**Knee continuous passive motion machine for rental**

**Who and why**
- A rental firm supplies hospital wards and rehabilitation clinics. After knee surgery, the machine slowly bends and straightens the relaxed leg of a patient lying down.
- Units change hands every week or two. They are carried, bumped, wiped with disinfectant and reset by people who rarely read instructions.

**Patient and motion**
- Patients up to 135 kg; the leg weighs up to 22 kg.
- Hip to knee 340 to 450 mm, knee to sole 400 to 510 mm. Left or right leg, changed without tools.
- Knee from 10° beyond straight to 120° bent, at every leg length.
- At top speed, one full sweep takes at most 70 s.
- Up to 8 hours a day, 200 days a year, for 7 years.

**Safety**
- The leg stays where it is when power fails.
- The patient can always stop the machine.
- No single electrical fault may drive the knee past 15° beyond straight or 140° bent.
- IEC 60601-1.

**Size and handling**
- At most 1.3 m long at the longest setting, and 400 mm wide without cords.
- At most 20 kg, carried by one person.
- A hand leaning on the base with 100 N must not press its top onto moving parts.

**Connection**
- 100 to 240 V mains, by a detachable cord to an IEC 60320 C14 inlet.

**Volume and cost**
- 1,500 machines a year.
- Making cost at most €900.

**Maker**
- A mid-sized medical equipment firm with its own machining, sheet metal, tube, welding and assembly shops. Regular suppliers cover plastics, rubber, castings, forgings, extrusions, plating, electronics and standard drive parts.

---

**What the leg asks**

The worst static case is a 22 kg leg held 10° beyond straight, where the linkage has least leverage. I estimate 710 N at the drive for the leg and 300 N for friction, about 1,010 N in all. A stall is the worst case for strength. Both figures need a test.

**1. Getting out of a knee that is past straight**

The obvious layout pushes the heel along a track. It fails at −10°: the knee lies below the line from hip to ankle, so a push at the heel drives it further down. A motor at the knee would work, but a lower leg of 8 kg at 0.27 m asks 21 N m there, so a large reducer would hang beside the leg.

I keep the motor in the base. A carriage pushes two bars, 473 mm between pivots, against the thigh frame, 86 mm along the thigh from the knee. The calf frame hangs on the knee hinges and rides on the bars through two eyes. The carriage travels 492 mm.

**2. One hip support, on the outer side**

Two hip arms would put one between the patient's legs. I use a single bar and post on the outer side. For the other leg, the bar is drawn out, its slider crosses 240 mm on a rail, and two thigh tubes change sides.

The price is an offset load. The hip's reaction lies 120 mm off the screw, so 1,400 N turns the carriage with 168 N m. Four bushes at 90 mm centres take it as 930 N each. In a plain 44 mm carriage the centres would be 24 mm apart and each bush would see 3,500 N, so the carriage has arms.

The hip pin lies 42 mm below the thigh's 12 mm rod. At 710 N that bends its full section to 710 × 42 / 170 mm³ = 175 MPa at every stroke. The rod is therefore 42CrMo4, bonded and cross-pinned into its lug, because a weld would soften it.

The hip bar is 20 × 20 × 2 steel tube. Its tail runs in a sleeve on the tray's flange, which takes the bending moment.

**3. A drive that holds without power**

- **Motor:** a stock 24 V worm gearmotor gives 1 N m at 128 rpm. The worm locks itself, so no brake is needed.
- **Screw:** a 12 × 4 mm ball screw gives 1 × 2π × 0.9 / 0.004 = 1,400 N at 8.5 mm/s. A trapezoidal screw at 40 % efficiency would give 630 N, which is too little.
- **Current limit:** 2 A caps the thrust at about 1,550 N. Past 120° the limit falls to 0.5 A, or 390 N.
- **Buckling:** with a 10 mm core and pinned ends over 550 mm, the screw holds about 3,400 N.
- **Thrust bearings:** two plain 6000 bearings would take 775 N each at the peak if they shared it evenly. That is more than a quarter of their static rating, 490 N, the usual advice for pure thrust on such small bearings. I use a matched pair of 7000 angular contact bearings of the same size, at more cost. They sit back to back, and the lock nut preloads them. One of them takes the whole 1,550 N, which at a contact angle of 30° counts as 0.33 × 1,550 = 510 N of static load, against a rating of over 1,500 N. Their life is to be tested.
- **Guides:** two 16 mm hardened shafts.

**4. Slots in a cover that people lean on**

Two 5 mm steel blades carry the push up through slots 551 mm long. Plastic alone would sag beside them, so a 20 × 10 × 1.5 steel tube supports each inner edge. 100 N at mid-span bends it by 1.5 mm, and the blades pass 3 mm below. Rubber lips narrow each slot to 5.4 mm.

At 1,500 a year and €900, an injection mould for an 800 mm cover is hard to pay back. I thermoform it from 3 mm flame-retardant ABS and rout the openings.

**5. Fitting the leg without tools**

Side tubes stand 240 mm apart and telescope 20, 16 and 12 mm.

- Thigh: 325 to 465 mm. Hip bar and hip rod have holes every 10 mm for their clamps' points, and are set to the same tick.
- Calf: 380 to 530 mm from knee to sole. A screw in a slot ends each slide.
- Foot: friction clamps hold the tilt within a 70° arc.

The polypropylene supports come off for cleaning.

**6. Limits that do not trust the controller**

A potentiometer at the knee measures the angle, and a wheel with 16 holes counts 0.25 mm steps of the carriage. Three limit switches work apart from them: one at the knee, set to open at 130°, and one at each end of the stroke. Each drops a relay that grounds one motor lead, so the motor brakes and can only run back.

The stop key breaks a self-holding relay in the motor supply. A broken core in its loop or a pulled plug does the same. A welded relay contact, or a short between two cores of the cord, would defeat a key that had only this way. Its switch therefore has a second contact. The controller in the hand control reads it and reports to the one in the base, which switches off the motor bridge until the next start. It does the same when the reports cease, as they do if a short reaches their cores. After switching on, the display asks for start and then stop, with the bridge held off. The leg can move only once the relay has dropped and the report has come.

Behind the switches stand steel stops at −12° and 132°: an 8 mm dowel in an arc groove, and shoulders on the hinge castings.

**7. Cords across a moving knee**

The sensor lead is a coiled cord from knee to base. Its coil is 200 mm long at rest and is drawn out threefold. Inside the base, wires are clipped along the tray, clear of the carriage. Mains enters by a C14 inlet with a two-pole switch and two fuses, and earth has its own stud.

**Making**

- **Tray, blades, small brackets, foot plate:** laser-cut and folded. This needs no tooling and allows flanges as stiffeners.
- **Bearing blocks, carriage, motor bracket:** milled 6061, with the bores that must align in one piece where possible.
- **Rail, slider, bar tracks:** sawn from aluminium sections, so each needs one constant profile.
- **Leg frame:** sawn, coped or bent steel, TIG welded and chromed. The closed tubes have 3 mm vent holes.
- **Four knee knuckles a machine:** investment cast, 6,000 a year, with stop shoulders cast on and bores reamed.
- **Supports, clips, control case:** injection moulded, with draft.
- **Bought:** motor, ball screw, guides, bearings, bushes, medical power supply, switches, knobs and cords.

**Assembly and service**

1. Fit standoffs and bar tracks to the tray.
2. Build the carriage, screw, guides and blocks as one unit. Screw it down from below, then slide in the motor on its bracket.
3. Add end switches, supply, board and props, then wiring and deck beams.
4. Lower the cover over the blades. Add handles, rail and hip bar.
5. Thread the calf frame over the drive bars, join the knees, and pin the leg frame to the base.
6. Set the knee switch and sensor. Fit supports, foot rest and hand control.

For service the leg frame comes off at three clipped pins, once the knee lead is undone. With the power supply out, the motor comes out on its bracket without disturbing the screw.

**Check against the brief**

- **22 kg leg:** 1,400 N rated against an estimated 1,010 N; to be tested.
- **135 kg patient:** only the leg loads the machine. Whether so large a thigh fits the supports, about 210 mm wide inside, isn't shown and must be checked against body data.
- **−10° to 120°:** 120° is met at every thigh setting; −10° isn't assured. The foot end switch opens near −11° with the thigh at 405 mm, but near −10.4° at 325 mm, which leaves 0.2 mm of carriage travel. Play and tolerances must be summed, and switch, buffer and the knee's −12° steel stop moved outward together if they take more.
- **Sweep in 70 s:** met; 492 / 8.5 = 58 s for the whole stroke.
- **Leg lengths:** met, 325 to 465 mm and 380 to 530 mm.
- **Either leg without tools:** met by layout; ease to be tested with users.
- **Duty:** missed by the motor. 8 × 200 × 7 = 11,200 hours is more than small brushed motors usually last, so the rental firm must be asked whether it accepts replacements in service; if not, a brushless gearmotor is needed. The rest is to be tested, the thrust bearings included; the weak point is the rod's outermost index hole, with an estimated peak of 320 MPa, still to be set against the fatigue strength of chromed 42CrMo4.
- **Disinfectant and bumps:** to be tested.
- **Holding without power:** the worm is self-locking; to be tested under load.
- **Patient stop and single faults:** the steel stops stand at −12° and 132°; the circuits are to be tested. The patient's stop works in two ways, relay and bridge, so that one welded contact or a shorted cord leaves the other.
- **IEC 60601-1:** to be tested, including leakage current.
- **Length:** met, about 1.20 m at the longest setting with the thigh raised.
- **Width:** met, about 322 mm without cords.
- **Mass:** estimated at 15 to 17 kg; to be weighed.
- **100 N on the cover:** beside the slots, 1.5 of 3 mm is used. In the heel trough I estimate 2.7 of 5 mm; to be tested.
- **Mains and inlet:** met.
- **€900:** not costed; a priced parts list must settle it before release. The thermoformed cover, folded sheet parts and stock gearmotor serve it.

Two compromises remain. The blade opposite the hip bar dips under load and passes close over the bar track, whose edge is stepped down for it. The gap as drawn is 2.3 mm, and the dip at a stall must be worked out against it. The calf knobs must come out before the calf support lifts off.

design.py (build123d, millimetres) builds the pieces and their assembly, and ends with product, the parts list, where each made piece names the folder of its shop programs. Its other words: bodies: what moves as one, the first standing still; joins: how the copies of a body hold; joints: a tree, each at 0 in the pose drawn; stops: copies that meet at the end of a range; loops: pins that close a linkage; couples: gears, screws, belts and cables; followers: pushed along until they touch; cables: drawn only; order: each copy with the way it comes from, and how far; show: about six seconds of the product at work; edge: stands at a table's edge; carries: the load of its use; yearly: how many are made in a year; spec: the ratings, loads, sizes and flows of such a product; drives: what moves each axis; tools: tool points with their payload; unit: two parts of one bought reducer or screw; harnesses: wires and cables with their ends, holds and runs, cut to length. Part 1 of 4:

FILE: design.py
import math
from itertools import accumulate
from types import SimpleNamespace

from build123d import *


SIDES = (-1, 1)  # near side, far side
SIDE = 120  # centre line to side tubes, drive bars and slots

# Cover
BASE_L, BASE_HALF, RIM_Z = 794, 150, 6.5
COVER_WALL, COVER_DRAFT, EDGE_R, CORNER_R, NOTCH_R = 3, 3, 14, 19, 6
NOSE_TIP, NOSE_X, NOSE_HALF, LOBE_X = -6, 12, 108, 56
DECK_Z, HUMP_Z, NOSE_Z, CREST_X, HUMP_BROW, HUMP_FOOT, CREST_R, HUMP_R = 61, 80, 72, 50, 106, 162, 300, 80
TROUGH_X, TROUGH_Z, TROUGH_HALF, TROUGH_DRAFT, TROUGH_FLARE, FLARE_X = 148, 50, 35, 50, 26, 560
TROUGH_CORNER_R, TROUGH_FLOOR_R, TROUGH_BROW_R, FLARE_R = 22, 12, 20, 600
SLOT_X, SLOT_W, COVER_SCREW_HOLE = (225, 776), 8, 5
LIP_W, LIP_T, LIP_GAP, LIP_OVER = 20, 1.5, 5.4, 3
PLATE_X, PLATE_L, PLATE_W, PLATE_T, PLATE_PITCH = 186, 54, 50, 1.5, 26
HANDLE_X, HANDLE_Z, HANDLE_PITCH, HANDLE_W, HANDLE_T = 417, 19, 176, 20, 4
HANDLE_SLIDE, HANDLE_OVER = 8, 14  # each end of the strap slides in under its cap, so that it bows out for the hand
FENDER_X, FENDER_Z, FENDER_D, FENDER_H, FENDER_SEAT = 31, 21, 30, 15, 4.2
BUMPER_Y, BUMPER_Z, BUMPER_H = 83, 18, 12
LEAD_X, LEAD_Z, LEAD_HOLE, SLIT_W = 662, 46, 12, 6
LEAD_D, LEAD_THREAD, LEAD_THREAD_L, LEAD_NUT_H = 4, 8, 4.8, 2.5  # the knee lead, and its relief's thread through the tray
INLET_X, SOCKET_X, PANEL_Z, WINDOW_X, WINDOW_Z = 112, 158, 28, (83, 171), 45
INLET_CUT = (47.5, 27.5)  # IEC 60320 C14 module with switch and two fuses

# Chassis and drive
FOOT_H, TRAY_T, TRAY_HALF, TAB_HALF, WAIST_R = 4, 2, 140, 96, 10
FLANGE_X, FLANGE_Z, TAB_Z = (76, 776), 53, 30  # each flange is a girder for the hip bar's moment
TRAY_GAP, BEND_RELIEF = 3, 2  # round the supply the floor follows the cover's wall, so that no finger gets in
TRAY_Z = FOOT_H + TRAY_T
AXIS_Z, GUIDE_Y, GUIDE_D, GUIDE_SEAT, ROD_TAP = 27, 60, 16, 15, 15
SCREW_D, LEAD, SHOULDER_X = 12, 4, 200
JOURNAL_L, JOURNAL_THREAD, JOURNAL_FLAT, STUB_L, SPACER_L = 36, 16, 4, 15, 10
BLOCK_W, BLOCK_T, BLOCK_H = 148, 20, TROUGH_Z - COVER_WALL - TRAY_Z
BLOCK_SCREW_Y, BLOCK_DOWEL_Y, COVER_SCREW_Y, SENSOR_Y, SENSOR_PITCH = (38, 69), 22, 19, -25, 14
YOKE_L, YOKE_Y = 53, (40, 46)  # the foot block's two webs reach back to the motor
DOWEL_D, DOWEL_L = 4, 12
RETAINER_T, RETAINER_SCREWS = 3, [(y, z) for y in (-13, 13) for z in (-11.5, 11.5)]  # it takes the screw's thrust
LOCK_NUT_FLATS, LOCK_NUT_H, PRESS = 16, 8, 0.04  # PRESS: oversize of the bought bushes, r7 in H7
THRUST_BEARING, END_BEARING = (10, 26, 8), (8, 22, 7)  # 7000 and 608: bore, outside, width
THRUST_SHOULDER, COVER_TAP = 22, 8.5
FOOT_BLOCK_X = SHOULDER_X - 2 * THRUST_BEARING[2]
CARRIAGE_L, CARRIAGE_W, CARRIAGE_H, CARRIAGE_BACK = 44, 200, 30, 75
ARM_L, ARM_W = 66, 26  # its arms set the bushes 90 apart, against the moment of the one-sided hip
NUT_D, NUT_PCD, NUT_FLANGE, GUIDE_BUSH, POCKET_Y, POCKET_D = 24, 32, 10, (GUIDE_D, 18, 20), 33, 22
BLADE_T, BLADE_X, BLADE_IN, BLADE_SCREW_X, BLADE_SCREW_Y, BLADE_DOWEL_Y = 5, (-73, -33), 70, (-66, -40), 80, 93
REBATE_Y, BLADE_SEAT = BLADE_IN - 1, 13  # the blades lie in rebates, and pass 3 under the deck beams
BEAM_Y, BEAM_W, BEAM_H, BEAM_WALL, BEAM_OVER, BEAM_ACCESS = 98, 20, 10, 1.5, 8, 9  # a steel tube carries the deck along the inner edge of each slot
PROP_X, PROP_D, PROP_H = (205, 763), 12, DECK_Z - COVER_WALL - BEAM_H - TRAY_Z
STROKE, BUFFER_L, BUFFER_D, BUFFER_BORE = (-12, 480), 4, 26, 15.5  # knee from -12 to 130 degrees
END_TRIP, END_SET = 0.5, 2  # the end switches open this far before the buffers, and slide this far each way to be set
ANGLE_Y, ANGLE_T, ANGLE_X, ANGLE_W, ANGLE_H, ANGLE_HOLES = 76, 1.5, (-7, 15), 13, 31, [(-2, -8), (10, -8)]  # their brackets, from the switch's holes and the heel
MOTOR_X, MOTOR_HOLES, MOTOR_PILOT = 127, [(y, z) for y in (-35, 13) for z in (-15, 15)], 13
BRACKET_T, BRACKET_H, BRACKET_RECESS, BRACKET_SCREW_Y, BRACKET_PLAY = 8, 43, 24, 26, 0.1
COUPLING_X, COUPLING_D, COUPLING_HUB = 133, 20, 10
ENCODER_D, ENCODER_T, ENCODER_PCD, ENCODER_HOLES = 30, 1, 24, 16
SUPPLY_AT, SUPPLY_HOLES = (48, -8), [(x, y) for x in (-31, 31) for y in (-37, 37)]
BOARD_AT, BOARD_SIZE, BOARD_T, BOARD_STAND = (173, -106), (86, 60), 1.6, 8
BOARD_HOLES = [(x, y) for x in (-38, 38) for y in (-22, 22)]
BOARD_WINDOW, BOARD_WINDOW_D = (PROP_X[0] - BOARD_AT[0], -BEAM_Y - BOARD_AT[1]), PROP_D + 2
EARTH_AT = (120, 62)

# Lever microswitches of the standard sizes 13 x 6 and 20 x 10, from their mounting holes
KNEE_SWITCH = SimpleNamespace(length=12.8, height=6.5, t=5.8, foot=1.5, pitch=6.5, hole=2, hinge=(-5.4, 5.3), reach=10.8, width=3.2, tags=5.08, tag=(3.5, 1.2))
END_SWITCH = SimpleNamespace(length=19.8, height=10.2, t=6.4, foot=2.9, pitch=9.5, hole=2.35, hinge=(-8.6, 7.6), reach=16, width=3.6, tags=8, tag=(6.4, 3.2), opens=9.15)
LEVER_LIFT, LEVER_SWING = 12.5, 10.5

# Cross rail and hip bar
RAIL_X, RAIL_HALF, RAIL_W, RAIL_NECK, RAIL_H, RAIL_HEAD = 821, 144, 40, 24, 10, 5
END_L, END_W, END_H, END_PITCH = 44, 12, 24, 26
SLIDER_L, SLIDER_W, SLIDER_TOP, SLIDE_PLAY = 52, 48, 46, 0.2
HIP_BAR, HIP_BAR_WALL, HIP_BAR_L, HIP_BAR_END = 20, 2, 525, 5.5
HIP_POST_D, HIP_LUG_T, HIP_FORK_DEEP = 22, 8, 16
HIP_LUG_D, HIP_LUG_SHOULDER, HIP_LUG_OVER = 20, 15, 11
CROSS_PIN_D, BOND_GAP = 4, 0.04  # the hip rod is bonded into its lug, and pinned in the plane where bending leaves it unstressed
RAIL_TOP = TRAY_Z + RAIL_H
RAIL_SCREWS = (-120, -40, 40, 120)
HIP_BAR_Z = RAIL_TOP + HIP_BAR / 2
TRACK_X, TRACK_WALL, TRACK_LEAD_IN, TRACK_SCREW_X, TRACK_SCREW_Z = (626, 786), 3, 0.8, (635, 767), 5.5
TRACK_STEP, TRACK_RAMP = 1.5, 5  # the track's inner edge is stepped down for the blade, which dips under load
THIGH_STEPS = range(-80, 61, 10)  # thighs of 325 to 465
INDEX_HOLE, DOG_D, LONG_DOG, ROD_DOG, SHORT_DOG = 4.2, 4, 3, 2, 1.7  # the dog points of hip knob and levers stand in holes
TICK_W, TICK_DEEP, TICK_L, LONG_TICKS = 1, (0.2, 0.5), (6, 12), 50  # hip bar and hip rod are set to the same tick
FEET = [(x, s * y) for x, y in ((100, 118), (440, 118), (745, 118), (RAIL_X, 102)) for s in SIDES]

# Leg frame; places along calf and thigh count from the knee
KNEE_X, KNEE_Z, CALF_TILT, THIGH_TILT, SOLE_TILT = 690, 203, 6, 10, 26
TUBE_D, INNER_D, ROD_D, TUBE_WALL = 20, 16, 12, 1.8
KNUCKLE_D, KNUCKLE_GAP, NECK_FROM, NECK_TO, SPIGOT_D, SPIGOT_L = 40, 1.2, 25, 44, 16.2, 8
KNEE_STOPS, KNEE_STOP_R, KNEE_STOP_D, KNEE_STOP_L = (-12, 132), 13, 8, 16  # a hardened pin in an arc groove between the knuckles ends extension
STOP_PIN_D, STOP_SEAT_D = KNEE_STOP_D + 0.01, KNEE_STOP_D - 0.02  # m6, in a seat made with the stock undersize dowel reamer
STOP_GROOVE_W, STOP_GROOVE_DEEP, STOP_GROOVE_ENDS = 8.2, 6, (KNEE_STOPS[0], KNEE_STOPS[1] + 4)
STOP_FACE, STOP_FACE_W, STOP_FACE_ANGLE = (24, 33), 12, (180 - KNEE_STOPS[1]) / 2  # shoulders cast on the necks end flexion
CALF_END, CALF_KNOB, CALF_BOW, CALF_CLIPS, CALF_PAD = 272, 208, 196, (130, 228), (66, 276)
THIGH_END, THIGH_LEVERS, THIGH_BOW, THIGH_CLIPS, THIGH_PAD = 228, (143, 238), 183, (120, 214), (78, 270)
MIDDLE_FROM, MIDDLE_TO, FILLER_TO, ROD_FROM = 110, 252, 276, 136
THIGH_L, HIP_DROP, PIVOT_S, PIVOT_DROP = 405, 42, 86, 26
ANKLE_S, SLIDE_FROM = 442, 160
CALF_RANGE, SLIDE_STOP_S, SLIDE_SLOT_W = (-107, 43), 222, 4  # an M3 screw in a slot under each foot tube
POST_S, POST_DROP, POST_D, POST_WALL, VENT_D = 250, 82, 16, 2, 3
EYE_D, EYE_BORE, EYE_L = 32, 28, 18
BALL_D, BALL_L, BALL_BORE, BALL_SEAT, EYE_THROAT = 25, 14, 16.4, 25.2, 24.2
GATE_FLAT, GATE_DRAFT = 0.5, 1  # a flat on the ball keeps the gate's stub off its seat
CROSS_D, CROSS_WALL, CROSS_DIP, CROSS_R = 14, 1.5, 24, 90
BAR_D, BAR_R, BAR_FOOT, BAR_ANGLES = 16, 40, (305, 75), (44, -8, 14)
FORK_OVER, FORK_DEEP, FORK_PLAY = 8, 13, 0.3
LUG_R, LUG_T, PIN_D, PIVOT_BUSH_D = 9, BLADE_T, 8, 10
LUG_H, FORK_W, HIP_FORK_W = PIVOT_DROP - TUBE_D / 2, LUG_T + FORK_PLAY, HIP_LUG_T + FORK_PLAY
BOSS_D, BOSS_H, PILOT_D, PILOT_H = 12, 6, 8, 1.4
KNEE_PIN_D, KNEE_HEAD_D, KNEE_HEAD_T, KNEE_BUSH_D = 10, 26, 3, 12
KNEE_GROOVE = (11.1, 1.1, 9.6)  # DIN 471 10 x 1: from the tube's centre, width, diameter
KNEE_PIN_END, SENSOR_PIN_END, SHAFT_SEAT, GRUB_Z = 14, 23, (6.1, 14), 19.5
POT_SHAFT_D = 6  # plain round, so that its set screw locks it at any zero, however the pin is pressed in
POT_Z, POT_BRACKET_T, POT_BRACKET_W, POT_RISER, POT_SCREWS, CAP_SCREW = 30.5, 1.5, 24, 14, [(26, -4.5), (26, 4.5)], 38
CAM_Z, CAM_T, CAM_R, CAM_NOSE = 12.3, 5, 8, (14, 1.5)  # a finger that pushes the switch's lever 0.23 a degree, so turning it takes up every tolerance
SWITCH_AT, SWITCH_TURN, CAM_TRIP, KNEE_LIMIT = (8, -14), 140, -26, 130  # the finger's angle to the switch as it opens, and the knee's
CAP_R, CAP_H, CAP_EGG, CAP_TAIL, CAP_TAIL_H, CAP_WALL = 26, 42, (11, 21), (52, 14), 25, 2
CROWN_SCREW, BRACKET_HEAD = (-12, 8), 17  # the cap's second screw goes into the sensor bracket's head
GROMMET_ALONG, GROMMET_D, GROMMET_L = 44, 7, 16
JACKET_IN, CLAMP_IN, CLAMP_W, CLAMP_T, CLAMP_REACH, BRACKET_TAIL = 16, 11, 6, 0.8, 7, (59, 8)  # a P-clip holds the lead's jacket on the sensor bracket
GROMMET_Z = TUBE_D / 2 + POT_BRACKET_T + CLAMP_T + LEAD_D / 2

# Leg supports
PAD_R, PAD_T, PAD_ANGLE, PAD_CORNER, PAD_EDGE = 120, 3, 64, 12, 1.5
HOLLOW_R, HOLLOW_S = 80, 62  # cut-out for the hollow of the knee
BOW_W, BOW_T, BOW_ANGLE, BOW_HOLE = 25, 4, 65, 6.6
THIGH_BOW_W, THIGH_BOW_T = 30, 6  # it carries the thigh's load across to the one hip rod
CLIP_W, CLIP_WALL, CLIP_MOUTH, CLIP_TONGUE, RIVET_ANGLE, RIVET_HOLE = 26, 3, 18.6, 46, 51, 4.2
PAD_Z = math.sqrt((PAD_R + BOW_T + TUBE_D / 2) ** 2 - SIDE**2)  # centre of the supports' curve over the tubes

# Foot assembly: x toward the toes, z toward the leg, from the ankle axis
SOLE_Z, FOOT_PLATE_T, FOOT_PLATE_X, FOOT_PLATE_HALF = -48, 4, (-37, 155), 50
WING_Y, WING_X, WING_ANGLE, EAR_Y, EAR_R = 58, 40, 25, 103, 25
DISC_D, DISC_T, HUB_D, HUB_L, HUB_FLANGE = 44, 1, 24, 26, 6
SHELL_X, SHELL_HALF, HEEL_R, SHELL_WALL, SHELL_DRAFT = (-30, 210), 53, 43, 3, 3
SHELL_KNOB, SHELL_SCREWS = 42, (2, 84)
RIM_SLOPE, TOE_RIM, STRAP_SLOTS, STRAP_SLOT_Z, STRAP_SLOT_W = 12, 19, [(110, 76), (38, 40)], 14, 12
STRAP_X, STRAP_Z, STRAP_W, STRAP_T, STRAP_LAP, STRAP_LIFT = -68, -22.2, 38, 1.5, 46, 10
ANKLE_RANGE, STOP_R, STOP_D = (-8, 62), 16, 5  # a pin in an arc slot
LOCK_ANGLE, LOCK_Z, LOCK_STUD = 48, 16, 10  # lock knob on each hub, from the toes toward the leg

# Hand control: x from its head end, z from its back
PENDANT_X, PENDANT_L, PENDANT_H, PENDANT_WALL, OVERLAY_T = -30, 170, 32, 2, 0.5
HEAD_HALF, HEAD_L, GRIP_HALF, WAIST_L = 53.5, 68, 33, 92
SKIRT_Z, BACK_H, BACK_PLAY, ARCHES, CORD_Z, CORD_HOLE = 3, 12, 0.4, (-38, -126), 20, 9
DISPLAY_X, DISPLAY_Z, DISPLAY_WINDOW = -32, 22.3, (17, 65)
LENS, LENS_T = (23, 71), 1
TONGUE_IN, TONGUE_H, SEAL_IN, SEAL_D = 3.4, 2.2, 2.1, 1.5  # the seal round the back's tongue is squeezed by a quarter
DISPLAY_HOLES = [(DISPLAY_X + x, y) for x in (-15.5, 15.5) for y in (-37.5, 37.5)]  # 1602 module
KEYS_X, KEY_BOARD, KEY_BOARD_Z, KEY_D, STOP_KEY_D = -112, (80, 54), 19.8, 9, 13
KEY_HOLES = [(x, y) for x in (-35, 35) for y in (-22, 22)]
KEYS = [(x, y) for x in (21, 7, -7, -21) for y in (-9, 9)]
KEY_NAMES = ["flexion", "extension", "pause", "speed", "more", "less", "stop", "start"]
CASE_POST_H, CASE_SCREWS = 21.5, [(x, s * y) for x, y in ((-59, 31), (-158, 17)) for s in SIDES]

AHEAD, ACROSS, UP = Vector(1, 0, 0), Vector(0, 1, 0), Vector(0, 0, 1)
LOW, HIGH = (Align.CENTER, Align.CENTER, Align.MIN), (Align.CENTER, Align.CENTER, Align.MAX)
K_FACTOR = 0.38


def sin(a):
    return math.sin(math.radians(a))


def cos(a):
    return math.cos(math.radians(a))


def tan(a):
    return math.tan(math.radians(a))


def at(x, y, z, up=UP, ahead=None):
    """A place with the piece's z along up and its x along ahead."""
    up = Vector(up)
    return Plane((x, y, z), x_dir=ahead or (ACROSS if abs(up.X) > 0.99 else AHEAD), z_dir=up).location


def point(place, x=0, y=0, z=0):
    return (place * Pos(x, y, z)).position


def way(place, x=0, y=0, z=1):
    return point(place, x, y, z) - point(place)


def near(vertices, *spots):
    return [v for v in vertices if any(math.hypot(v.X - x, v.Y - y) < 0.01 for x, y in spots)]


CALF = Pos(KNEE_X, 0, KNEE_Z) * Rot(0, CALF_TILT, 0)
THIGH = Pos(KNEE_X, 0, KNEE_Z) * Rot(0, THIGH_TILT, 0)
HIP, PIVOT = point(THIGH, THIGH_L, 0, -HIP_DROP), point(THIGH, PIVOT_S, 0, -PIVOT_DROP)
EYE, ANKLE = point(CALF, -POST_S, 0, -POST_DROP), point(CALF, -ANKLE_S)
BAR_START = Vector(BAR_FOOT[0], 0, BAR_FOOT[1])
FOOT = Pos(ANKLE) * Rot(0, 90 - SOLE_TILT, 0) * Rot(0, 0, 180)
SHELL_RIM = Pos(SHELL_X[1], 0, SOLE_Z + TOE_RIM) * Rot(0, RIM_SLOPE, 0)
PENDANT = FOOT * SHELL_RIM * Pos(PENDANT_X, 0, -SKIRT_Z)  # the hand control is strapped onto the foot support
CARRIAGE_X = BAR_FOOT[0] - CARRIAGE_BACK
HIP_BLOCK_X = CARRIAGE_X + CARRIAGE_L + STROKE[1] + BUFFER_L
GUIDE_X = FOOT_BLOCK_X - YOKE_L
ROD_BOSS_T = CARRIAGE_X - ARM_L + STROKE[0] - BUFFER_L - GUIDE_X
GUIDE_L, THREAD_L = HIP_BLOCK_X + GUIDE_SEAT - GUIDE_X, HIP_BLOCK_X + 1 - SHOULDER_X


# ---- Features that several pieces share


def turned(profile):
    """A piece revolved about z from (radius, z) corners."""
    with BuildPart() as piece:
        with BuildSketch(Plane.XZ):
            Polygon(*profile, align=None)
        revolve(axis=Axis.Z)
    return piece.part


def ring(bore, outside, length):
    with BuildPart() as piece:
        with BuildSketch():
            Circle(outside / 2)
            Circle(bore / 2, mode=Mode.SUBTRACT)
        extrude(amount=length)
    return piece.part


def allowance(angle, t):
    """Flat length of a bend whose inner radius is the thickness t."""
    return math.radians(abs(angle)) * t * (1 + K_FACTOR)


def setback(angle, t):
    """From the middle of such a bend, in the flat, to the corner where its outer faces meet."""
    return 2 * t * tan(abs(angle) / 2) - allowance(angle, t) / 2


def folded(flat, t, bends):
    """A sheet piece from its flat. bends: (from, to, angle), outermost first; the flange lies to the left of its line."""
    with BuildPart() as sheet:
        extrude(flat, amount=t, dir=UP)
    body = sheet.part.solid()
    for a, b, angle in bends:
        a, b, width = Vector(a), Vector(b), allowance(angle, t)
        along = (b - a).normalized()
        out = UP.cross(along)
        start = a - out * width / 2
        axis = Axis(start + UP * (2 * t if angle > 0 else -t), along if angle > 0 else -along)
        cut_faces = lambda solid, d: [f for f in solid.faces() if all(abs((Vector(v) - start).dot(out) - d) < 1e-4 and -1e-4 < (Vector(v) - start).dot(along) < (b - a).length + 1e-4 for v in f.vertices())]
        zone = Solid.make_box((b - a).length, width, t + 2, Plane(start - UP, x_dir=along, z_dir=UP))
        arcs = [Solid.revolve(f, abs(angle), axis) for s in (body & zone).solids() for f in cut_faces(s, 0)]
        parts = [s.translate(-out * width).rotate(axis, abs(angle)) if cut_faces(s, width) and not cut_faces(s, 0) else s for s in (body - zone).solids()]
        body = parts[0].fuse(*parts[1:], *arcs, tol=1e-4).solid()
    with BuildPart() as piece:
        add(body)
    return piece.part


def tapered(r0, x1, r1):
    """Outline round a circle r0 at the origin and a circle r1 at x1."""
    lean = math.degrees(math.asin((r0 - r1) / x1))
    a, b = (r0 * sin(lean), r0 * cos(lean)), (x1 + r1 * sin(lean), r1 * cos(lean))
    with BuildSketch(mode=Mode.PRIVATE) as outline:
        with BuildLine():
            ThreePointArc(a, (-r0, 0), (a[0], -a[1]))
            Line((a[0], -a[1]), (b[0], -b[1]))
            ThreePointArc((b[0], -b[1]), (x1 + r1, 0), b)
            Line(b, a)
        make_face()
    return outline.sketch


def dome(outline, z0, z1, draft, edge):
    """A drafted body from its outline at z0 to a rounded top or bottom at z1. The outline is symmetric about x."""
    out = UP if z1 > z0 else -UP
    face = outline.face() if outline.face().normal_at().Z > 0 else -outline.face()
    with BuildPart(mode=Mode.PRIVATE) as body:
        extrude(at(0, 0, z0, out) * face, amount=abs(z1 - z0), taper=draft)
        fillet(body.faces().sort_by(Axis((0, 0, 0), out))[-1].edges(), edge)
    return body.part


# ---- Base


def base_plan(inset=0):
    with BuildSketch(mode=Mode.PRIVATE) as plan:
        with BuildLine():
            Polyline((NOSE_X, -NOSE_HALF), (LOBE_X, -NOSE_HALF), (LOBE_X, -BASE_HALF), (BASE_L, -BASE_HALF), (BASE_L, BASE_HALF), (LOBE_X, BASE_HALF), (LOBE_X, NOSE_HALF), (NOSE_X, NOSE_HALF))
            ThreePointArc((NOSE_X, NOSE_HALF), (NOSE_TIP, 0), (NOSE_X, -NOSE_HALF))
        make_face()
        fillet(near(plan.vertices(), *[(x, s * y) for s in SIDES for x, y in ((NOSE_X, NOSE_HALF), (LOBE_X, BASE_HALF), (BASE_L, BASE_HALF))]), CORNER_R)
        fillet(near(plan.vertices(), *[(LOBE_X, s * NOSE_HALF) for s in SIDES]), NOTCH_R)
        if inset:
            offset(amount=-inset)
    return plan.sketch


def heel_trough(inset):
    floor = TROUGH_Z - inset
    half = [(TROUGH_X, TROUGH_HALF), (FLARE_X, TROUGH_HALF), (BASE_L + 60, TROUGH_HALF + TROUGH_FLARE)]
    with BuildSketch(mode=Mode.PRIVATE) as mouth:
        Polygon(*[(x, -y) for x, y in half], *half[::-1], align=None)
        for (x, y), r in zip(half, (TROUGH_CORNER_R, FLARE_R, TROUGH_CORNER_R)):
            fillet(near(mouth.vertices(), (x, y), (x, -y)), r)
        offset(amount=(HUMP_Z - floor) * tan(TROUGH_DRAFT) + inset * tan(45 - TROUGH_DRAFT / 2))
    return dome(mouth.sketch, HUMP_Z, floor, TROUGH_DRAFT, TROUGH_FLOOR_R + inset)


def deck(inset):
    """The cover's top, running on past its walls: the hump over the motor, two flat rails, and the heel trough between them."""
    start, stop = NOSE_TIP - 20, BASE_L + 20
    with BuildPart(mode=Mode.PRIVATE) as top:
        with BuildSketch(Plane.XZ) as side:
            Polygon((start, -40), (stop, -40), (stop, DECK_Z), (HUMP_FOOT, DECK_Z), (HUMP_BROW, HUMP_Z), (CREST_X, HUMP_Z), (start, NOSE_Z), align=None)
            fillet(near(side.vertices(), (CREST_X, HUMP_Z)), CREST_R)
            fillet(near(side.vertices(), (HUMP_FOOT, DECK_Z), (HUMP_BROW, HUMP_Z)), HUMP_R)
            if inset:
                offset(amount=-inset)
        extrude(amount=BASE_HALF + 20, both=True)
        add(heel_trough(inset), mode=Mode.SUBTRACT)
        fillet([e for e in top.edges(Select.NEW) if e.center().X < BASE_L], TROUGH_BROW_R - inset)
    return top.part


def cover_body(inset, untrimmed=0):
    """The cover as one solid, less inset all round; untrimmed: how far the skirt goes on below the rim."""
    with BuildPart(mode=Mode.PRIVATE) as body:
        extrude(Pos(0, 0, RIM_Z - untrimmed) * base_plan(inset - untrimmed * tan(COVER_DRAFT)), amount=HUMP_Z + untrimmed, taper=COVER_DRAFT)
        add(deck(inset), mode=Mode.INTERSECT)
        fillet(body.edges(Select.NEW), EDGE_R - inset)
    return body.part


SLOT_MID, SLOT_L = sum(SLOT_X) / 2, SLOT_X[1] - SLOT_X[0]
BLOCK_MIDS = (FOOT_BLOCK_X + BLOCK_T / 2, HIP_BLOCK_X + BLOCK_T / 2)
ROD_MIDS = (GUIDE_X + ROD_BOSS_T / 2, BLOCK_MIDS[1])
COVER_SCREWS = [(x, s * COVER_SCREW_Y) for x in (PLATE_X - PLATE_PITCH / 2, PLATE_X + PLATE_PITCH / 2, HIP_BLOCK_X + 5) for s in SIDES]  # the first pair has nuts
HANDLE_SCREWS = [(HANDLE_X + e * HANDLE_PITCH / 2, s) for s in SIDES for e in SIDES]
SIDE_HOLES = [*[(x, s * BASE_HALF, HANDLE_Z, 5) for x, s in HANDLE_SCREWS], *[(FENDER_X, s * NOSE_HALF, FENDER_Z, 6) for s in SIDES], (LEAD_X, -BASE_HALF, LEAD_Z, LEAD_HOLE)]
BAR_NOTCH_W, BAR_NOTCH_Z = HIP_BAR + 4, RAIL_TOP + HIP_BAR + 2


def make_cover():
    with BuildPart() as cover:
        add(cover_body(0))
        add(cover_body(COVER_WALL), mode=Mode.SUBTRACT)
        with BuildPart(mode=Mode.SUBTRACT):
            with BuildSketch(Plane.XY.offset(DECK_Z)):  # slots for the blades
                with Locations(*[(SLOT_MID, s * SIDE) for s in SIDES]):
                    SlotOverall(SLOT_L, SLOT_W)
            extrude(amount=6, both=True)
            with Locations(*[(x, y, TROUGH_Z) for x, y in COVER_SCREWS]):
                Cylinder(COVER_SCREW_HOLE / 2, 10)
            for x, y, z, d in SIDE_HOLES:
                with Locations(at(x, y, z, ACROSS)):
                    Cylinder(d / 2, 14)
            with Locations((LEAD_X, -BASE_HALF, 0)):  # slit under the knee lead
                Box(SLIT_W, 12, LEAD_Z, align=LOW)
            with Locations((sum(WINDOW_X) / 2, BASE_HALF, 0)):  # inlet and hand control socket
                Box(WINDOW_X[1] - WINDOW_X[0], 14, WINDOW_Z, align=LOW)
            with Locations(*[(BASE_L, s * SIDE, 0) for s in SIDES]):  # the hip bar enters on either side
                Box(14, BAR_NOTCH_W, BAR_NOTCH_Z, align=LOW)
    return cover.part


def make_slot_lip():
    """Narrows a slot of the cover to its blade; it is a guard, not a seal."""
    with BuildPart() as lip:
        with BuildSketch():
            RectangleRounded(SLOT_L + 2 * LIP_OVER, LIP_W, 3)
            SlotOverall(SLOT_L, LIP_GAP, mode=Mode.SUBTRACT)
        extrude(amount=LIP_T)
    return lip.part


def make_cover_plate():
    with BuildPart() as plate:
        with BuildSketch():
            RectangleRounded(PLATE_L, PLATE_W, 14)
            with Locations(*[(x - PLATE_X, y) for x, y in COVER_SCREWS[:4]]):
                Circle(2.25, mode=Mode.SUBTRACT)
        extrude(amount=PLATE_T)
    return plate.part


BLOCK_SCREWS = [(x, s * y) for xs, y in zip((BLOCK_MIDS, ROD_MIDS), BLOCK_SCREW_Y) for x in xs for s in SIDES]
BLOCK_DOWELS = [(x, s * BLOCK_DOWEL_Y) for x in BLOCK_MIDS for s in SIDES]
ROD_SCREWS = [(x, s * GUIDE_Y) for x in ROD_MIDS for s in SIDES]
TRACK_SCREWS = [(x, s, HIP_BAR_Z + e * TRACK_SCREW_Z) for s in SIDES for x in TRACK_SCREW_X for e in SIDES]
END_SCREWS = [(RAIL_X + e * END_PITCH / 2, s * (RAIL_HALF + END_W / 2)) for s in SIDES for e in SIDES]
SUPPLY_SCREWS = [(SUPPLY_AT[0] + x, SUPPLY_AT[1] + y) for x, y in SUPPLY_HOLES]
BOARD_SCREWS = [(BOARD_AT[0] + x, BOARD_AT[1] + y) for x, y in BOARD_HOLES]
BRACKET_SCREWS = [(MOTOR_X + BRACKET_T / 2, s * BRACKET_SCREW_Y) for s in SIDES]
PROPS = [(x, s * BEAM_Y) for s in SIDES for x in PROP_X]
ANGLES = [at(CARRIAGE_X + face + limit + e * (END_SWITCH.opens - END_TRIP), -e * ANGLE_Y, TRAY_Z, UP, e * AHEAD) for face, limit, e in zip((0, CARRIAGE_L), STROKE, SIDES)]  # foot end, hip end
ANGLE_SCREWS = [tuple(point(p, *spot))[:2] for p in ANGLES for spot in ANGLE_HOLES]
FLANGE_LINE, TAB_LINE = TRAY_HALF - setback(90, TRAY_T), TAB_HALF - setback(90, TRAY_T)
TAB_X = (FENDER_X - 12, FENDER_X + 12)
TRAY_BENDS = [(*[(x, s * y) for x in xs][::s], 90) for xs, y in ((TAB_X, TAB_LINE), (FLANGE_X, FLANGE_LINE)) for s in SIDES]


def tray_flat():
    def up(line, z):
        return line + z - FOOT_H - setback(90, TRAY_T)

    nose, edge, top = TAB_HALF - 2 * TRAY_T - 2, TRAY_HALF - 2 * TRAY_T - 2, up(FLANGE_LINE, FLANGE_Z)
    tab, rail = up(TAB_LINE, TAB_Z), RAIL_HALF + END_W
    waist = edge - WAIST_R  # the tongue under the rail takes the hip bar's pull, and flexes; the bar's moment goes into its track
    inset = COVER_WALL + TRAY_GAP
    notch, lobe, slits = (LOBE_X + inset, NOSE_HALF - inset), (LOBE_X + inset, BASE_HALF - inset), (TAB_X[1] + BEND_RELIEF, FLANGE_X[0] - BEND_RELIEF)
    half = [(1, 25), (6, 62), (14, nose), (TAB_X[0], nose), (TAB_X[0], tab), (TAB_X[1], tab), (TAB_X[1], nose),
            (slits[0], nose), (slits[0], notch[1]), notch, lobe, (slits[1], lobe[1]), (slits[1], edge), (FLANGE_X[0], edge), (FLANGE_X[0], top),
            (FLANGE_X[1], top), (FLANGE_X[1], waist), (RAIL_X - END_L / 2, waist), (RAIL_X - END_L / 2, rail), (RAIL_X + END_L / 2, rail)]
    with BuildSketch() as flat:
        Polygon(*[(x, -y) for x, y in half], *half[::-1], align=None)
        fillet([v for v in flat.vertices() if abs(v.Y) > rail - 1 or abs(abs(v.Y) - tab) < 0.01], 3)
        fillet(near(flat.vertices(), *[(x, s * waist) for x in (FLANGE_X[1], RAIL_X - END_L / 2) for s in SIDES]), WAIST_R)
        fillet(near(flat.vertices(), *[(x, s * y) for x, y in (notch, lobe) for s in SIDES]), 10)
        with Locations((INLET_X, up(FLANGE_LINE, PANEL_Z))):
            RectangleRounded(*INLET_CUT, 1.5, mode=Mode.SUBTRACT)
        for d, spots in ((5.5, BLOCK_SCREWS + [(RAIL_X, y) for y in RAIL_SCREWS] + [(x, s * up(FLANGE_LINE, z)) for x, s, z in TRACK_SCREWS]),
                         (4.5, END_SCREWS + BRACKET_SCREWS + PROPS), (3.4, SUPPLY_SCREWS), (4.2, BOARD_SCREWS), (4, [EARTH_AT]),
                         (7.1, [(x, s * up(FLANGE_LINE, HANDLE_Z)) for x, s in HANDLE_SCREWS] + [(FENDER_X, s * up(TAB_LINE, FENDER_Z)) for s in SIDES]),
                         (16.2, [(SOCKET_X, up(FLANGE_LINE, PANEL_Z))]), (LEAD_THREAD + 0.2, [(LEAD_X, -up(FLANGE_LINE, LEAD_Z))])):
            with Locations(*spots):
                Circle(d / 2, mode=Mode.SUBTRACT)
        with Locations(*ANGLE_SCREWS):
            SlotCenterToCenter(2 * END_SET, 3.2, mode=Mode.SUBTRACT)
        with Locations((66, 68), (66, -72)):  # vents beside the supply
            with GridLocations(8, 0, 5, 1):
                SlotOverall(22, 3, rotation=90, mode=Mode.SUBTRACT)
    return flat.sketch


def make_tray():
    with BuildPart() as tray:
        add(folded(tray_flat(), TRAY_T, TRAY_BENDS))
        with Locations(*BLOCK_DOWELS):
            Hole(DOWEL_D / 2)
    return tray.part


BEAM_X = (PROP_X[0] - BEAM_OVER, PROP_X[1] + BEAM_OVER)


def make_deck_beam():
    """The cover lies on it; its screws sit inside, on the lower wall."""
    with BuildPart() as beam:
        with BuildSketch(Plane.YZ.offset(BEAM_X[0])):
            RectangleRounded(BEAM_W, BEAM_H, BEAM_WALL + 0.5)
            RectangleRounded(BEAM_W - 2 * BEAM_WALL, BEAM_H - 2 * BEAM_WALL, 0.5, mode=Mode.SUBTRACT)
        extrude(amount=BEAM_X[1] - BEAM_X[0])
        with Locations(*[(x, 0) for x in PROP_X]):
            Hole(2.25)
            Cylinder(BEAM_ACCESS / 2, BEAM_H, align=LOW, mode=Mode.SUBTRACT)
    return beam.part


PROP_ENDS = [at(0, 0, 0, -UP), at(0, 0, PROP_H)]


def make_beam_prop():
    with BuildPart() as prop:
        Cylinder(PROP_D / 2, PROP_H, align=LOW)
        with Locations(*PROP_ENDS):
            add(tapped(4), mode=Mode.SUBTRACT)
    return prop.part


ANGLE_LINE = -setback(90, ANGLE_T)
ANGLE_BENDS = [(*[(x, ANGLE_LINE) for x in ANGLE_X], 90)]
ON_ANGLE = at(0, -ANGLE_T, AXIS_Z - TRAY_Z, -ACROSS, UP)
END_SWITCH_HOLES = [ON_ANGLE * Pos(e * END_SWITCH.pitch / 2, 0) for e in SIDES]


def switch_bracket_flat():
    with BuildSketch() as flat:
        with Locations((ANGLE_X[0], -ANGLE_W)):
            RectangleRounded(ANGLE_X[1] - ANGLE_X[0], ANGLE_W + ANGLE_H + 2 * ANGLE_LINE, 2, align=Align.MIN)
    return flat.sketch


def make_switch_bracket():
    with BuildPart() as bracket:
        add(folded(switch_bracket_flat(), ANGLE_T, ANGLE_BENDS))
        for d, spots in ((3, ANGLE_HOLES), (2, END_SWITCH_HOLES)):
            with Locations(*spots):
                Hole(d / 2)
    return bracket.part


# ---- Drive. Blocks and carriage: x across the machine, y up, z along the screw

BLOCK_Y = (TRAY_Z - AXIS_Z, TRAY_Z + BLOCK_H - AXIS_Z)
SENSOR_SCREWS = [(SENSOR_Y, s * SENSOR_PITCH / 2) for s in SIDES]
FACE_SCREWS = RETAINER_SCREWS + SENSOR_SCREWS
NUT_SCREWS = [(NUT_PCD / 2 * cos(a), NUT_PCD / 2 * sin(a)) for a in (45, 135, 225, 315)]
BLADE_SCREWS, BLADE_DOWELS = [[(s * y, CARRIAGE_BACK + x) for s in SIDES for x in BLADE_SCREW_X] for y in (BLADE_SCREW_Y, BLADE_DOWEL_Y)]
GUIDES = [(s * GUIDE_Y, 0) for s in SIDES]
PITCH = {2: 0.4, 3: 0.5, 4: 0.7, 5: 0.8, 6: 1}
TAP_DEEP = {2: 5, 3: 6, 4: 10, 5: 12}
LEAD_IN = 0.4


def tapped(d, deep=None):
    """A blind tapped hole going down from z = 0: thread, drilled run-out and drill point."""
    deep, core = deep or TAP_DEEP[d], (d - PITCH[d]) / 2
    floor = deep + 3 * PITCH[d]
    return turned([(0, 0), (0, -floor - 0.6 * core), (core, -floor), (core, -deep), (d / 2, -deep), (d / 2, 0)])


def seat(d, deep):
    """A bore going down from z = 0, with its lead-in."""
    return turned([(0, 0), (0, -deep), (d / 2, -deep), (d / 2, -LEAD_IN), (d / 2 + LEAD_IN, 0)])


def dowel_hole(deep):
    """A blind reamed hole going down from z = 0, with its drill point."""
    r = DOWEL_D / 2
    return turned([(0, 0), (0, -deep - 0.6 * r), (r - 0.1, -deep - 0.5), (r - 0.1, -deep), (r, -deep), (r, 0)])


def on_block(block_x, spots, y=BLOCK_Y[0]):
    """Those of the base's spots that belong to a bearing block, on its sole or top."""
    return [(across, y, x - block_x) for x, across in spots if abs(x - block_x) < YOKE_L]


def bearing_block(body, block_x):
    """Dowels set a block on the tray, and set screws lock the guide rods in it."""
    with BuildPart() as block:
        add(body)
        for spots, hole in ((BLOCK_SCREWS, tapped(5)), (BLOCK_DOWELS, dowel_hole(DOWEL_L - TRAY_T)), (ROD_SCREWS, tapped(5, ROD_TAP))):
            with Locations(*[at(*p, -ACROSS) for p in on_block(block_x, spots)]):
                add(hole, mode=Mode.SUBTRACT)
        with Locations(*[at(*p, ACROSS) for p in on_block(block_x, COVER_SCREWS[2:], BLOCK_Y[1])]):
            add(tapped(4, COVER_TAP), mode=Mode.SUBTRACT)
    return block.part


def make_foot_block():
    """A yoke: thrust bearings, guide rods and motor bracket all have their seats in this one piece."""
    _, outside, width = THRUST_BEARING
    half = [(YOKE_Y[0], 0), (YOKE_Y[0], -YOKE_L), (BLOCK_W / 2, -YOKE_L), (BLOCK_W / 2, ROD_BOSS_T - YOKE_L), (YOKE_Y[1], ROD_BOSS_T - YOKE_L), (YOKE_Y[1], BLOCK_T)]
    with BuildPart() as block:
        with BuildSketch(Plane.XZ.offset(-BLOCK_Y[1])):
            Polygon(*half, *[(-x, z) for x, z in half[::-1]], align=None)
        extrude(amount=BLOCK_H)
        with Locations(at(0, 0, 0, -UP)):
            add(seat(outside, 2 * width), mode=Mode.SUBTRACT)
        Hole(THRUST_SHOULDER / 2)
        with Locations(*[at(x, y, -YOKE_L, -UP) for x, y in GUIDES]):
            add(seat(GUIDE_D, ROD_BOSS_T), mode=Mode.SUBTRACT)
        with Locations(*[at(x, y, 0, -UP) for x, y in FACE_SCREWS]):
            add(tapped(3), mode=Mode.SUBTRACT)
    return bearing_block(block.part, FOOT_BLOCK_X)


def make_hip_block():
    with BuildPart() as block:
        with Locations((0, sum(BLOCK_Y) / 2, 0)):
            Box(BLOCK_W, BLOCK_H, BLOCK_T, align=LOW)
        with Locations(at(0, 0, 0, -UP)):  # the end bearing floats in it
            add(seat(END_BEARING[1], BLOCK_T), mode=Mode.SUBTRACT)
        with Locations(*[at(x, y, 0, -UP) for x, y in GUIDES]):
            add(seat(GUIDE_D, GUIDE_SEAT), mode=Mode.SUBTRACT)
    return bearing_block(block.part, HIP_BLOCK_X)


def make_carriage():
    with BuildPart() as carriage:
        Box(CARRIAGE_W, CARRIAGE_H, CARRIAGE_L, align=LOW)
        with Locations(*GUIDES):
            Box(ARM_W, CARRIAGE_H, ARM_L, align=HIGH)
        with Locations(*[(s * CARRIAGE_W / 2, CARRIAGE_H / 2) for s in SIDES]):
            Box(CARRIAGE_W - 2 * REBATE_Y, CARRIAGE_H - 2 * BLADE_SEAT, 2 * ARM_L, mode=Mode.SUBTRACT)
        with Locations(at(0, 0, 0, -UP)):
            add(seat(NUT_D, CARRIAGE_L), mode=Mode.SUBTRACT)
        with Locations(*[at(x, y, -ARM_L, -UP) for x, y in GUIDES]):
            add(seat(GUIDE_BUSH[1], ARM_L + CARRIAGE_L), mode=Mode.SUBTRACT)
        with Locations(*[(s * POCKET_Y, 0) for s in SIDES]):
            Hole(POCKET_D / 2)
        with Locations(*[at(x, y, 0, -UP) for x, y in NUT_SCREWS]):
            add(tapped(4), mode=Mode.SUBTRACT)
        for spots, hole in ((BLADE_SCREWS, tapped(5)), (BLADE_DOWELS, dowel_hole(DOWEL_L - BLADE_T))):
            with Locations(*[at(x, BLADE_SEAT, z, ACROSS) for x, z in spots]):
                add(hole, mode=Mode.SUBTRACT)
    return carriage.part


BLADE_Z = AXIS_Z + BLADE_SEAT
BLADE_LINE = SIDE + BLADE_T / 2 - setback(90, BLADE_T)
BLADE_EYE = BLADE_LINE + BAR_FOOT[1] - BLADE_Z - setback(90, BLADE_T)


def blade_flat(side, reamed=True):
    root = BLADE_LINE + allowance(90, BLADE_T) / 2 + 1

    def touch(x, turn):
        a = math.degrees(math.atan2(root - BLADE_EYE, x) + turn * math.acos(LUG_R / math.hypot(x, root - BLADE_EYE)))
        return LUG_R * cos(a), side * (BLADE_EYE + LUG_R * sin(a))

    back, front = touch(BLADE_X[0], -1), touch(BLADE_X[1], 1)
    with BuildSketch() as flat:
        with BuildLine():
            Polyline(back, (BLADE_X[0], side * root), (BLADE_X[0], side * BLADE_IN), (BLADE_X[1], side * BLADE_IN), (BLADE_X[1], side * root), front)
            ThreePointArc(front, (LUG_R, side * BLADE_EYE), back)
        make_face()
        fillet(near(flat.vertices(), *[(x, side * BLADE_IN) for x in BLADE_X]), 3)
        with Locations(*[(x, side * BLADE_SCREW_Y) for x in BLADE_SCREW_X]):
            Circle(2.75, mode=Mode.SUBTRACT)
        if reamed:
            with Locations((0, side * BLADE_EYE)):
                Circle(PIVOT_BUSH_D / 2, mode=Mode.SUBTRACT)
            with Locations(*[(x, side * BLADE_DOWEL_Y) for x in BLADE_SCREW_X]):
                Circle(DOWEL_D / 2, mode=Mode.SUBTRACT)
    return flat.sketch


def blade_bends(side):
    return [(*[(x, side * BLADE_LINE) for x in BLADE_X][::side], 90)]


def make_near_blade():
    return folded(blade_flat(-1), BLADE_T, blade_bends(-1))


def make_far_blade():
    return folded(blade_flat(1), BLADE_T, blade_bends(1))


BRACKET_SHOULDER, BRACKET_TONGUE = GUIDE_X - MOTOR_X, 2 * YOKE_Y[0] - BRACKET_PLAY


def make_motor_bracket():
    """Its tongue fits between the foot block's webs, and its bore takes the gearbox's pilot."""
    with BuildPart() as bracket:
        with Locations((0, BLOCK_Y[0] + BRACKET_H / 2)):
            Box(2 * YOKE_Y[1], BRACKET_H, BRACKET_SHOULDER, align=LOW)
            Box(BRACKET_TONGUE, BRACKET_H, BRACKET_T, align=LOW)
        with Locations((0, 0, BRACKET_SHOULDER)):
            Cylinder(BRACKET_RECESS / 2, BRACKET_T, align=LOW, mode=Mode.SUBTRACT)
            add(seat(MOTOR_PILOT, BRACKET_SHOULDER), mode=Mode.SUBTRACT)
        with Locations(*MOTOR_HOLES):
            Hole(2.25)
        with Locations(*[at(s * BRACKET_SCREW_Y, BLOCK_Y[0], BRACKET_T / 2, -ACROSS) for s in SIDES]):
            add(tapped(4), mode=Mode.SUBTRACT)
    return bracket.part


def make_bearing_retainer():
    with BuildPart() as plate:
        with BuildSketch():
            RectangleRounded(38, 33, 4)
            Circle(THRUST_SHOULDER / 2, mode=Mode.SUBTRACT)
            with Locations(*RETAINER_SCREWS):
                Circle(1.7, mode=Mode.SUBTRACT)
        extrude(amount=RETAINER_T)
    return plate.part


def make_encoder_wheel():
    with BuildPart() as wheel:
        with BuildSketch():
            Circle(ENCODER_D / 2)
            Circle(THRUST_BEARING[0] / 2 + 0.1, mode=Mode.SUBTRACT)
            with Locations((0, JOURNAL_FLAT + 0.1)):
                Rectangle(8, 2, align=(Align.CENTER, Align.MIN))
            with PolarLocations(ENCODER_PCD / 2, ENCODER_HOLES):
                Circle(1.25, mode=Mode.SUBTRACT)
        extrude(amount=ENCODER_T)
    return wheel.part


def make_main_board():
    with BuildPart() as board:
        with BuildSketch():
            Rectangle(*BOARD_SIZE)
            with Locations(*BOARD_HOLES):
                Circle(1.6, mode=Mode.SUBTRACT)
            with Locations(BOARD_WINDOW):
                Circle(BOARD_WINDOW_D / 2, mode=Mode.SUBTRACT)
        extrude(amount=BOARD_T)
    return board.part


# ---- Cross rail, hip bar and hip post


def tee(play=0):
    """Half of the rail's section as (x, z), from the foot up."""
    neck, head, under = RAIL_NECK / 2 + play, RAIL_W / 2 + play, RAIL_H - RAIL_HEAD - play
    return [(neck, 1 if play else 0), (neck, under), (head, under), (head, RAIL_H + play)]


RAIL_SECTION = tee() + [(-x, z) for x, z in tee()[::-1]]
SLIDER_HALF = tee(SLIDE_PLAY)[::-1] + [(SLIDER_L / 2, 1), (SLIDER_L / 2, SLIDER_TOP - TRAY_Z - 6), (SLIDER_L / 2 - 6, SLIDER_TOP - TRAY_Z)]
SLIDER_SECTION = SLIDER_HALF + [(-x, z) for x, z in SLIDER_HALF[::-1]]
CHANNEL_W, CHANNEL_H = HIP_BAR + 2 * SLIDE_PLAY, RAIL_H + HIP_BAR + 2 * SLIDE_PLAY


def make_cross_rail():
    with BuildPart() as rail:
        with BuildSketch(Plane.XZ):
            Polygon(*RAIL_SECTION, align=None)
        extrude(amount=RAIL_HALF, both=True)
        with Locations(*[(0, y) for y in RAIL_SCREWS]):
            Hole(2.5)
        with Locations(*[at(0, s * RAIL_HALF, RAIL_H / 2, s * ACROSS) for s in SIDES]):
            add(tapped(4), mode=Mode.SUBTRACT)
    return rail.part


def make_rail_end():
    with BuildPart() as block:
        with BuildSketch(Plane.YZ):
            RectangleRounded(END_W, END_H, 1, align=(Align.CENTER, Align.MIN))
        extrude(amount=END_L / 2, both=True)
        with Locations(*[at(e * END_PITCH / 2, 0, 0, -UP) for e in SIDES]):
            add(tapped(4), mode=Mode.SUBTRACT)
        with Locations(at(0, 0, RAIL_H / 2, ACROSS)):
            Hole(2.25)
    return block.part


def make_slider():
    with BuildPart() as slider:
        with BuildSketch(Plane.XZ):
            Polygon(*SLIDER_SECTION, align=None)
        extrude(amount=SLIDER_W / 2, both=True)
        Box(SLIDER_L, CHANNEL_W, CHANNEL_H, align=LOW, mode=Mode.SUBTRACT)
        Hole(3)
    return slider.part


TRACK_L, TRACK_H, TRACK_BACK = TRACK_X[1] - TRACK_X[0], CHANNEL_W + 2 * TRACK_WALL, TRAY_HALF - TRAY_T - SIDE
TRACK_HOLES = [(TRACK_BACK, e * TRACK_SCREW_Z, x - TRACK_X[1]) for x in TRACK_SCREW_X for e in SIDES]
TRACK_HALF = [(x, TRACK_H / 2) for x in (TRACK_BACK, 0)] + [(x, TRACK_H / 2 - TRACK_STEP) for x in (-TRACK_RAMP, -TRACK_H / 2)]
TRACK_SECTION = TRACK_HALF + [(x, -y) for x, y in TRACK_HALF[::-1]]  # one section serves both sides


def make_bar_track():
    """A sleeve on the tray's flange for the hip bar's tail; it also shuts the cover's notch off from the drive. z runs out of its mouth."""
    with BuildPart() as track:
        with BuildSketch():
            Polygon(*TRACK_SECTION, align=None)
            Rectangle(CHANNEL_W, CHANNEL_W, mode=Mode.SUBTRACT)
        extrude(amount=-TRACK_L)
        chamfer(track.faces().sort_by(Axis.Z)[-1].inner_wires().edges(), TRACK_LEAD_IN)
        with Locations(*[at(*p, AHEAD) for p in TRACK_HOLES]):
            Cylinder(2.5, TRACK_BACK, align=HIGH, mode=Mode.SUBTRACT)
    return track.part


INDEX_HOLES = [(RAIL_X - HIP.X - step, 0) for step in THIGH_STEPS]
BAR_TICKS = [(x + SLIDER_L / 2, TICK_L[step % LONG_TICKS == 0]) for (x, _), step in zip(INDEX_HOLES, THIGH_STEPS)]  # read at the slider's face

def make_hip_bar():
    with BuildPart() as bar:
        with BuildSketch(Plane.YZ):
            RectangleRounded(HIP_BAR, HIP_BAR, HIP_BAR_WALL + 0.5)
            RectangleRounded(HIP_BAR - 2 * HIP_BAR_WALL, HIP_BAR - 2 * HIP_BAR_WALL, 0.5, mode=Mode.SUBTRACT)
        extrude(amount=-HIP_BAR_L)
        Hole(HIP_POST_D / 2)
        Box(2 * HIP_BAR_END, 30, 30, mode=Mode.SUBTRACT)  # no feather edge at the cope
        with Locations(*INDEX_HOLES):
            Cylinder(INDEX_HOLE / 2, HIP_BAR, align=LOW, mode=Mode.SUBTRACT)
        with BuildSketch(Plane.XY.offset(HIP_BAR / 2)):
            for x, length in BAR_TICKS:
                with Locations((x, 0)):
                    SlotCenterToCenter(length, TICK_W, rotation=90)
        extrude(amount=-TICK_DEEP[0], mode=Mode.SUBTRACT)
    return bar.part


HIP_POST_L = round(HIP.Z + FORK_OVER - FOOT_H)
HIP_POST = [(0, HIP_POST_L), (HIP_POST_D / 2 - 1, HIP_POST_L), (HIP_POST_D / 2, HIP_POST_L - 1), (HIP_POST_D / 2, 0), (0, 0)]


def make_hip_post():
    with BuildPart() as post:
        add(turned(HIP_POST))
        with Locations((0, 0, HIP.Z - FOOT_H - HIP_FORK_DEEP)):
            Box(30, HIP_FORK_W, 30, align=LOW, mode=Mode.SUBTRACT)
        with Locations(at(0, 0, HIP.Z - FOOT_H, ACROSS)):
            Hole(PIN_D / 2)
    return post.part


# ---- Leg frame


def bar_corners():
    """The drive bar's centre line in its own plane, from the carriage pivot through the eye to the thigh pivot."""
    eye, end = [Vector(p.X - BAR_START.X, p.Z - BAR_START.Z) for p in (EYE, PIVOT)]
    leg, run, arm = [Vector(cos(a), sin(a)) for a in BAR_ANGLES]
    meet = lambda p, d: p + d * ((eye - p).cross(run).Z / d.cross(run).Z)
    return [Vector(), meet(Vector(), leg), meet(end, arm), end]


BAR_ENDS = [Location(p, (0, 0, a)) for p, a in zip(bar_corners()[::3], (BAR_ANGLES[0] + 180, BAR_ANGLES[2]))]
BAR_PATH = [point(BAR_ENDS[0], FORK_OVER), *bar_corners()[1:3], point(BAR_ENDS[1], FORK_OVER)]
CROSS_STOCK = 12  # the cross tube is cut this far short of the eyes' centres
CROSS_PATH = [Vector(s * (SIDE - CROSS_STOCK * cos(CROSS_DIP)), -CROSS_STOCK * sin(CROSS_DIP)) if s else Vector(0, -SIDE * tan(CROSS_DIP)) for s in (-1, 0, 1)]


def make_drive_bar():
    with BuildPart() as bar:
        with BuildLine() as path:
            FilletPolyline(*BAR_PATH, radius=BAR_R)
        with BuildSketch(Plane(BAR_PATH[0], x_dir=UP, z_dir=BAR_PATH[1] - BAR_PATH[0])):
            Circle(BAR_D / 2)
        sweep(path=path.wire())
        with Locations(*BAR_ENDS):
            Box(2 * FORK_DEEP, 30, FORK_W, mode=Mode.SUBTRACT)
            Hole(PIN_D / 2)
    return bar.part


def make_cross_tube():
    with BuildPart() as tube:
        with BuildLine() as path:
            FilletPolyline(*CROSS_PATH, radius=CROSS_R)
        with BuildSketch(Plane(CROSS_PATH[0], x_dir=UP, z_dir=CROSS_PATH[1] - CROSS_PATH[0])):
            Circle(CROSS_D / 2)
            Circle(CROSS_D / 2 - CROSS_WALL, mode=Mode.SUBTRACT)
        sweep(path=path.wire())
        with Locations(*[(s * SIDE, 0) for s in SIDES]):
            Hole(EYE_D / 2)
        with Locations(CROSS_VENT):
            Cylinder(VENT_D / 2, CROSS_D, align=LOW, mode=Mode.SUBTRACT)
    return tube.part


CROSS_VENT = (SIDE / 2, -SIDE / 2 * tan(CROSS_DIP), 0)  # drains the plating bath
POST_X = (5, POST_DROP - 12)


def make_calf_post():
    with BuildPart() as post:
        with BuildSketch(Plane.YZ.offset(POST_X[0])):
            Circle(POST_D / 2)
            Circle(POST_D / 2 - POST_WALL, mode=Mode.SUBTRACT)
        extrude(amount=POST_X[1] - POST_X[0])
        Hole(TUBE_D / 2)
        with Locations((POST_DROP, 0)):
            Hole(EYE_D / 2)
        with Locations((POST_DROP / 2, 0)):  # vent
            Cylinder(VENT_D / 2, POST_D, align=LOW, mode=Mode.SUBTRACT)
    return post.part


def side_tube(d, start, end, holes):
    """A tube along x. holes: (place, diameter) in its top, for a clamp boss or a lever's point."""
    with BuildPart() as tube:
        with BuildSketch(Plane.YZ.offset(start)):
            Circle(d / 2)
            Circle(d / 2 - TUBE_WALL, mode=Mode.SUBTRACT)
        extrude(amount=end - start)
        for x, size in holes:
            with Locations((x, 0)):
                Cylinder(size / 2, d, align=LOW, mode=Mode.SUBTRACT)
    return tube.part


CALF_TUBE = (TUBE_D, NECK_TO, CALF_END, [(CALF_KNOB, PILOT_D)])
THIGH_TUBE = (TUBE_D, NECK_TO, THIGH_END, [(THIGH_LEVERS[0], PILOT_D)])
MIDDLE_TUBE = (INNER_D, MIDDLE_FROM, MIDDLE_TO, [(THIGH_LEVERS[0], INDEX_HOLE), (THIGH_LEVERS[1], PILOT_D)])
FILLER_TUBE = (INNER_D, MIDDLE_FROM, FILLER_TO, [(THIGH_LEVERS[0], INDEX_HOLE)])
FOOT_TUBE = (INNER_D, 8, ANKLE_S - SLIDE_FROM, [])
SLIDE_SLOT = [ANKLE_S - SLIDE_STOP_S + limit - e * (SLIDE_SLOT_W - 3) / 2 for limit, e in zip(CALF_RANGE, SIDES)]
ROD_HOLES, ROD_HOLE_DEEP = [(THIGH_LEVERS[1] - step, 0, ROD_D / 2) for step in THIGH_STEPS], ROD_DOG + 0.2
ROD_TICKS = [(MIDDLE_TO - step, 0, ROD_D / 2 - TICK_DEEP[step % LONG_TICKS == 0]) for step in THIGH_STEPS]  # read at the middle tube's end
ROD_SEAT, ROD_TO, ROD_CHAMFER = THIGH_L - HIP_LUG_D / 2, THIGH_L + HIP_LUG_D / 2 + 2, 0.8


def make_calf_tube():
    with BuildPart() as tube:
        add(side_tube(*CALF_TUBE))
        with Locations((SLIDE_STOP_S, 0)):
            Cylinder(1.5, TUBE_D, align=HIGH, mode=Mode.SUBTRACT)
    return tube.part


def make_thigh_tube():
    return side_tube(*THIGH_TUBE)


def make_middle_tube():
    return side_tube(*MIDDLE_TUBE)


def make_filler_tube():
    return side_tube(*FILLER_TUBE)


def make_foot_tube():
    with BuildPart() as tube:
        add(side_tube(*FOOT_TUBE))
        Hole(HUB_D / 2)
        with BuildSketch(Plane.XZ):
            SlotCenterPoint((sum(SLIDE_SLOT) / 2, 0), (SLIDE_SLOT[1], 0), SLIDE_SLOT_W)
        extrude(amount=-INNER_D, mode=Mode.SUBTRACT)
    return tube.part


def make_hip_rod():
    """Of quenched and tempered bar, which no weld softens or notches: it is bent at every stroke."""
    with BuildPart() as rod:
        for d, start, end in ((ROD_D, ROD_FROM, ROD_SEAT), (ROD_D - BOND_GAP, ROD_SEAT, ROD_TO)):
            with BuildSketch(Plane.YZ.offset(start)):
                Circle(d / 2)
            extrude(amount=end - start)
        chamfer([rod.faces().sort_by(Axis.X)[k].edge() for k in (0, -1)], ROD_CHAMFER)
        with Locations(at(THIGH_L, 0, 0, ACROSS)):
            Hole(CROSS_PIN_D / 2)
        with Locations(*ROD_HOLES):
            Cylinder(INDEX_HOLE / 2, 2 * ROD_HOLE_DEEP, mode=Mode.SUBTRACT)
        with Locations(*ROD_TICKS):
            Box(TICK_W, ROD_D, 1, align=LOW, mode=Mode.SUBTRACT)
    return rod.part


def lug_flat():
    with BuildSketch() as flat:
        Circle(LUG_R)
        Rectangle(2 * LUG_R, LUG_H, align=(Align.CENTER, Align.MIN))
    return flat.sketch


def make_pivot_lug():
    with BuildPart() as lug:
        extrude(lug_flat(), amount=LUG_T)
        Hole(PIVOT_BUSH_D / 2)
    return lug.part


HIP_LUG_TOP = HIP_DROP + HIP_LUG_OVER
HIP_LUG = [(0, HIP_LUG_TOP), (HIP_LUG_D / 2 - 1.5, HIP_LUG_TOP), (HIP_LUG_D / 2, HIP_LUG_TOP - 1.5), (HIP_LUG_D / 2, 3 - LUG_R), (HIP_LUG_D / 2 - 3, -LUG_R), (0, -LUG_R)]
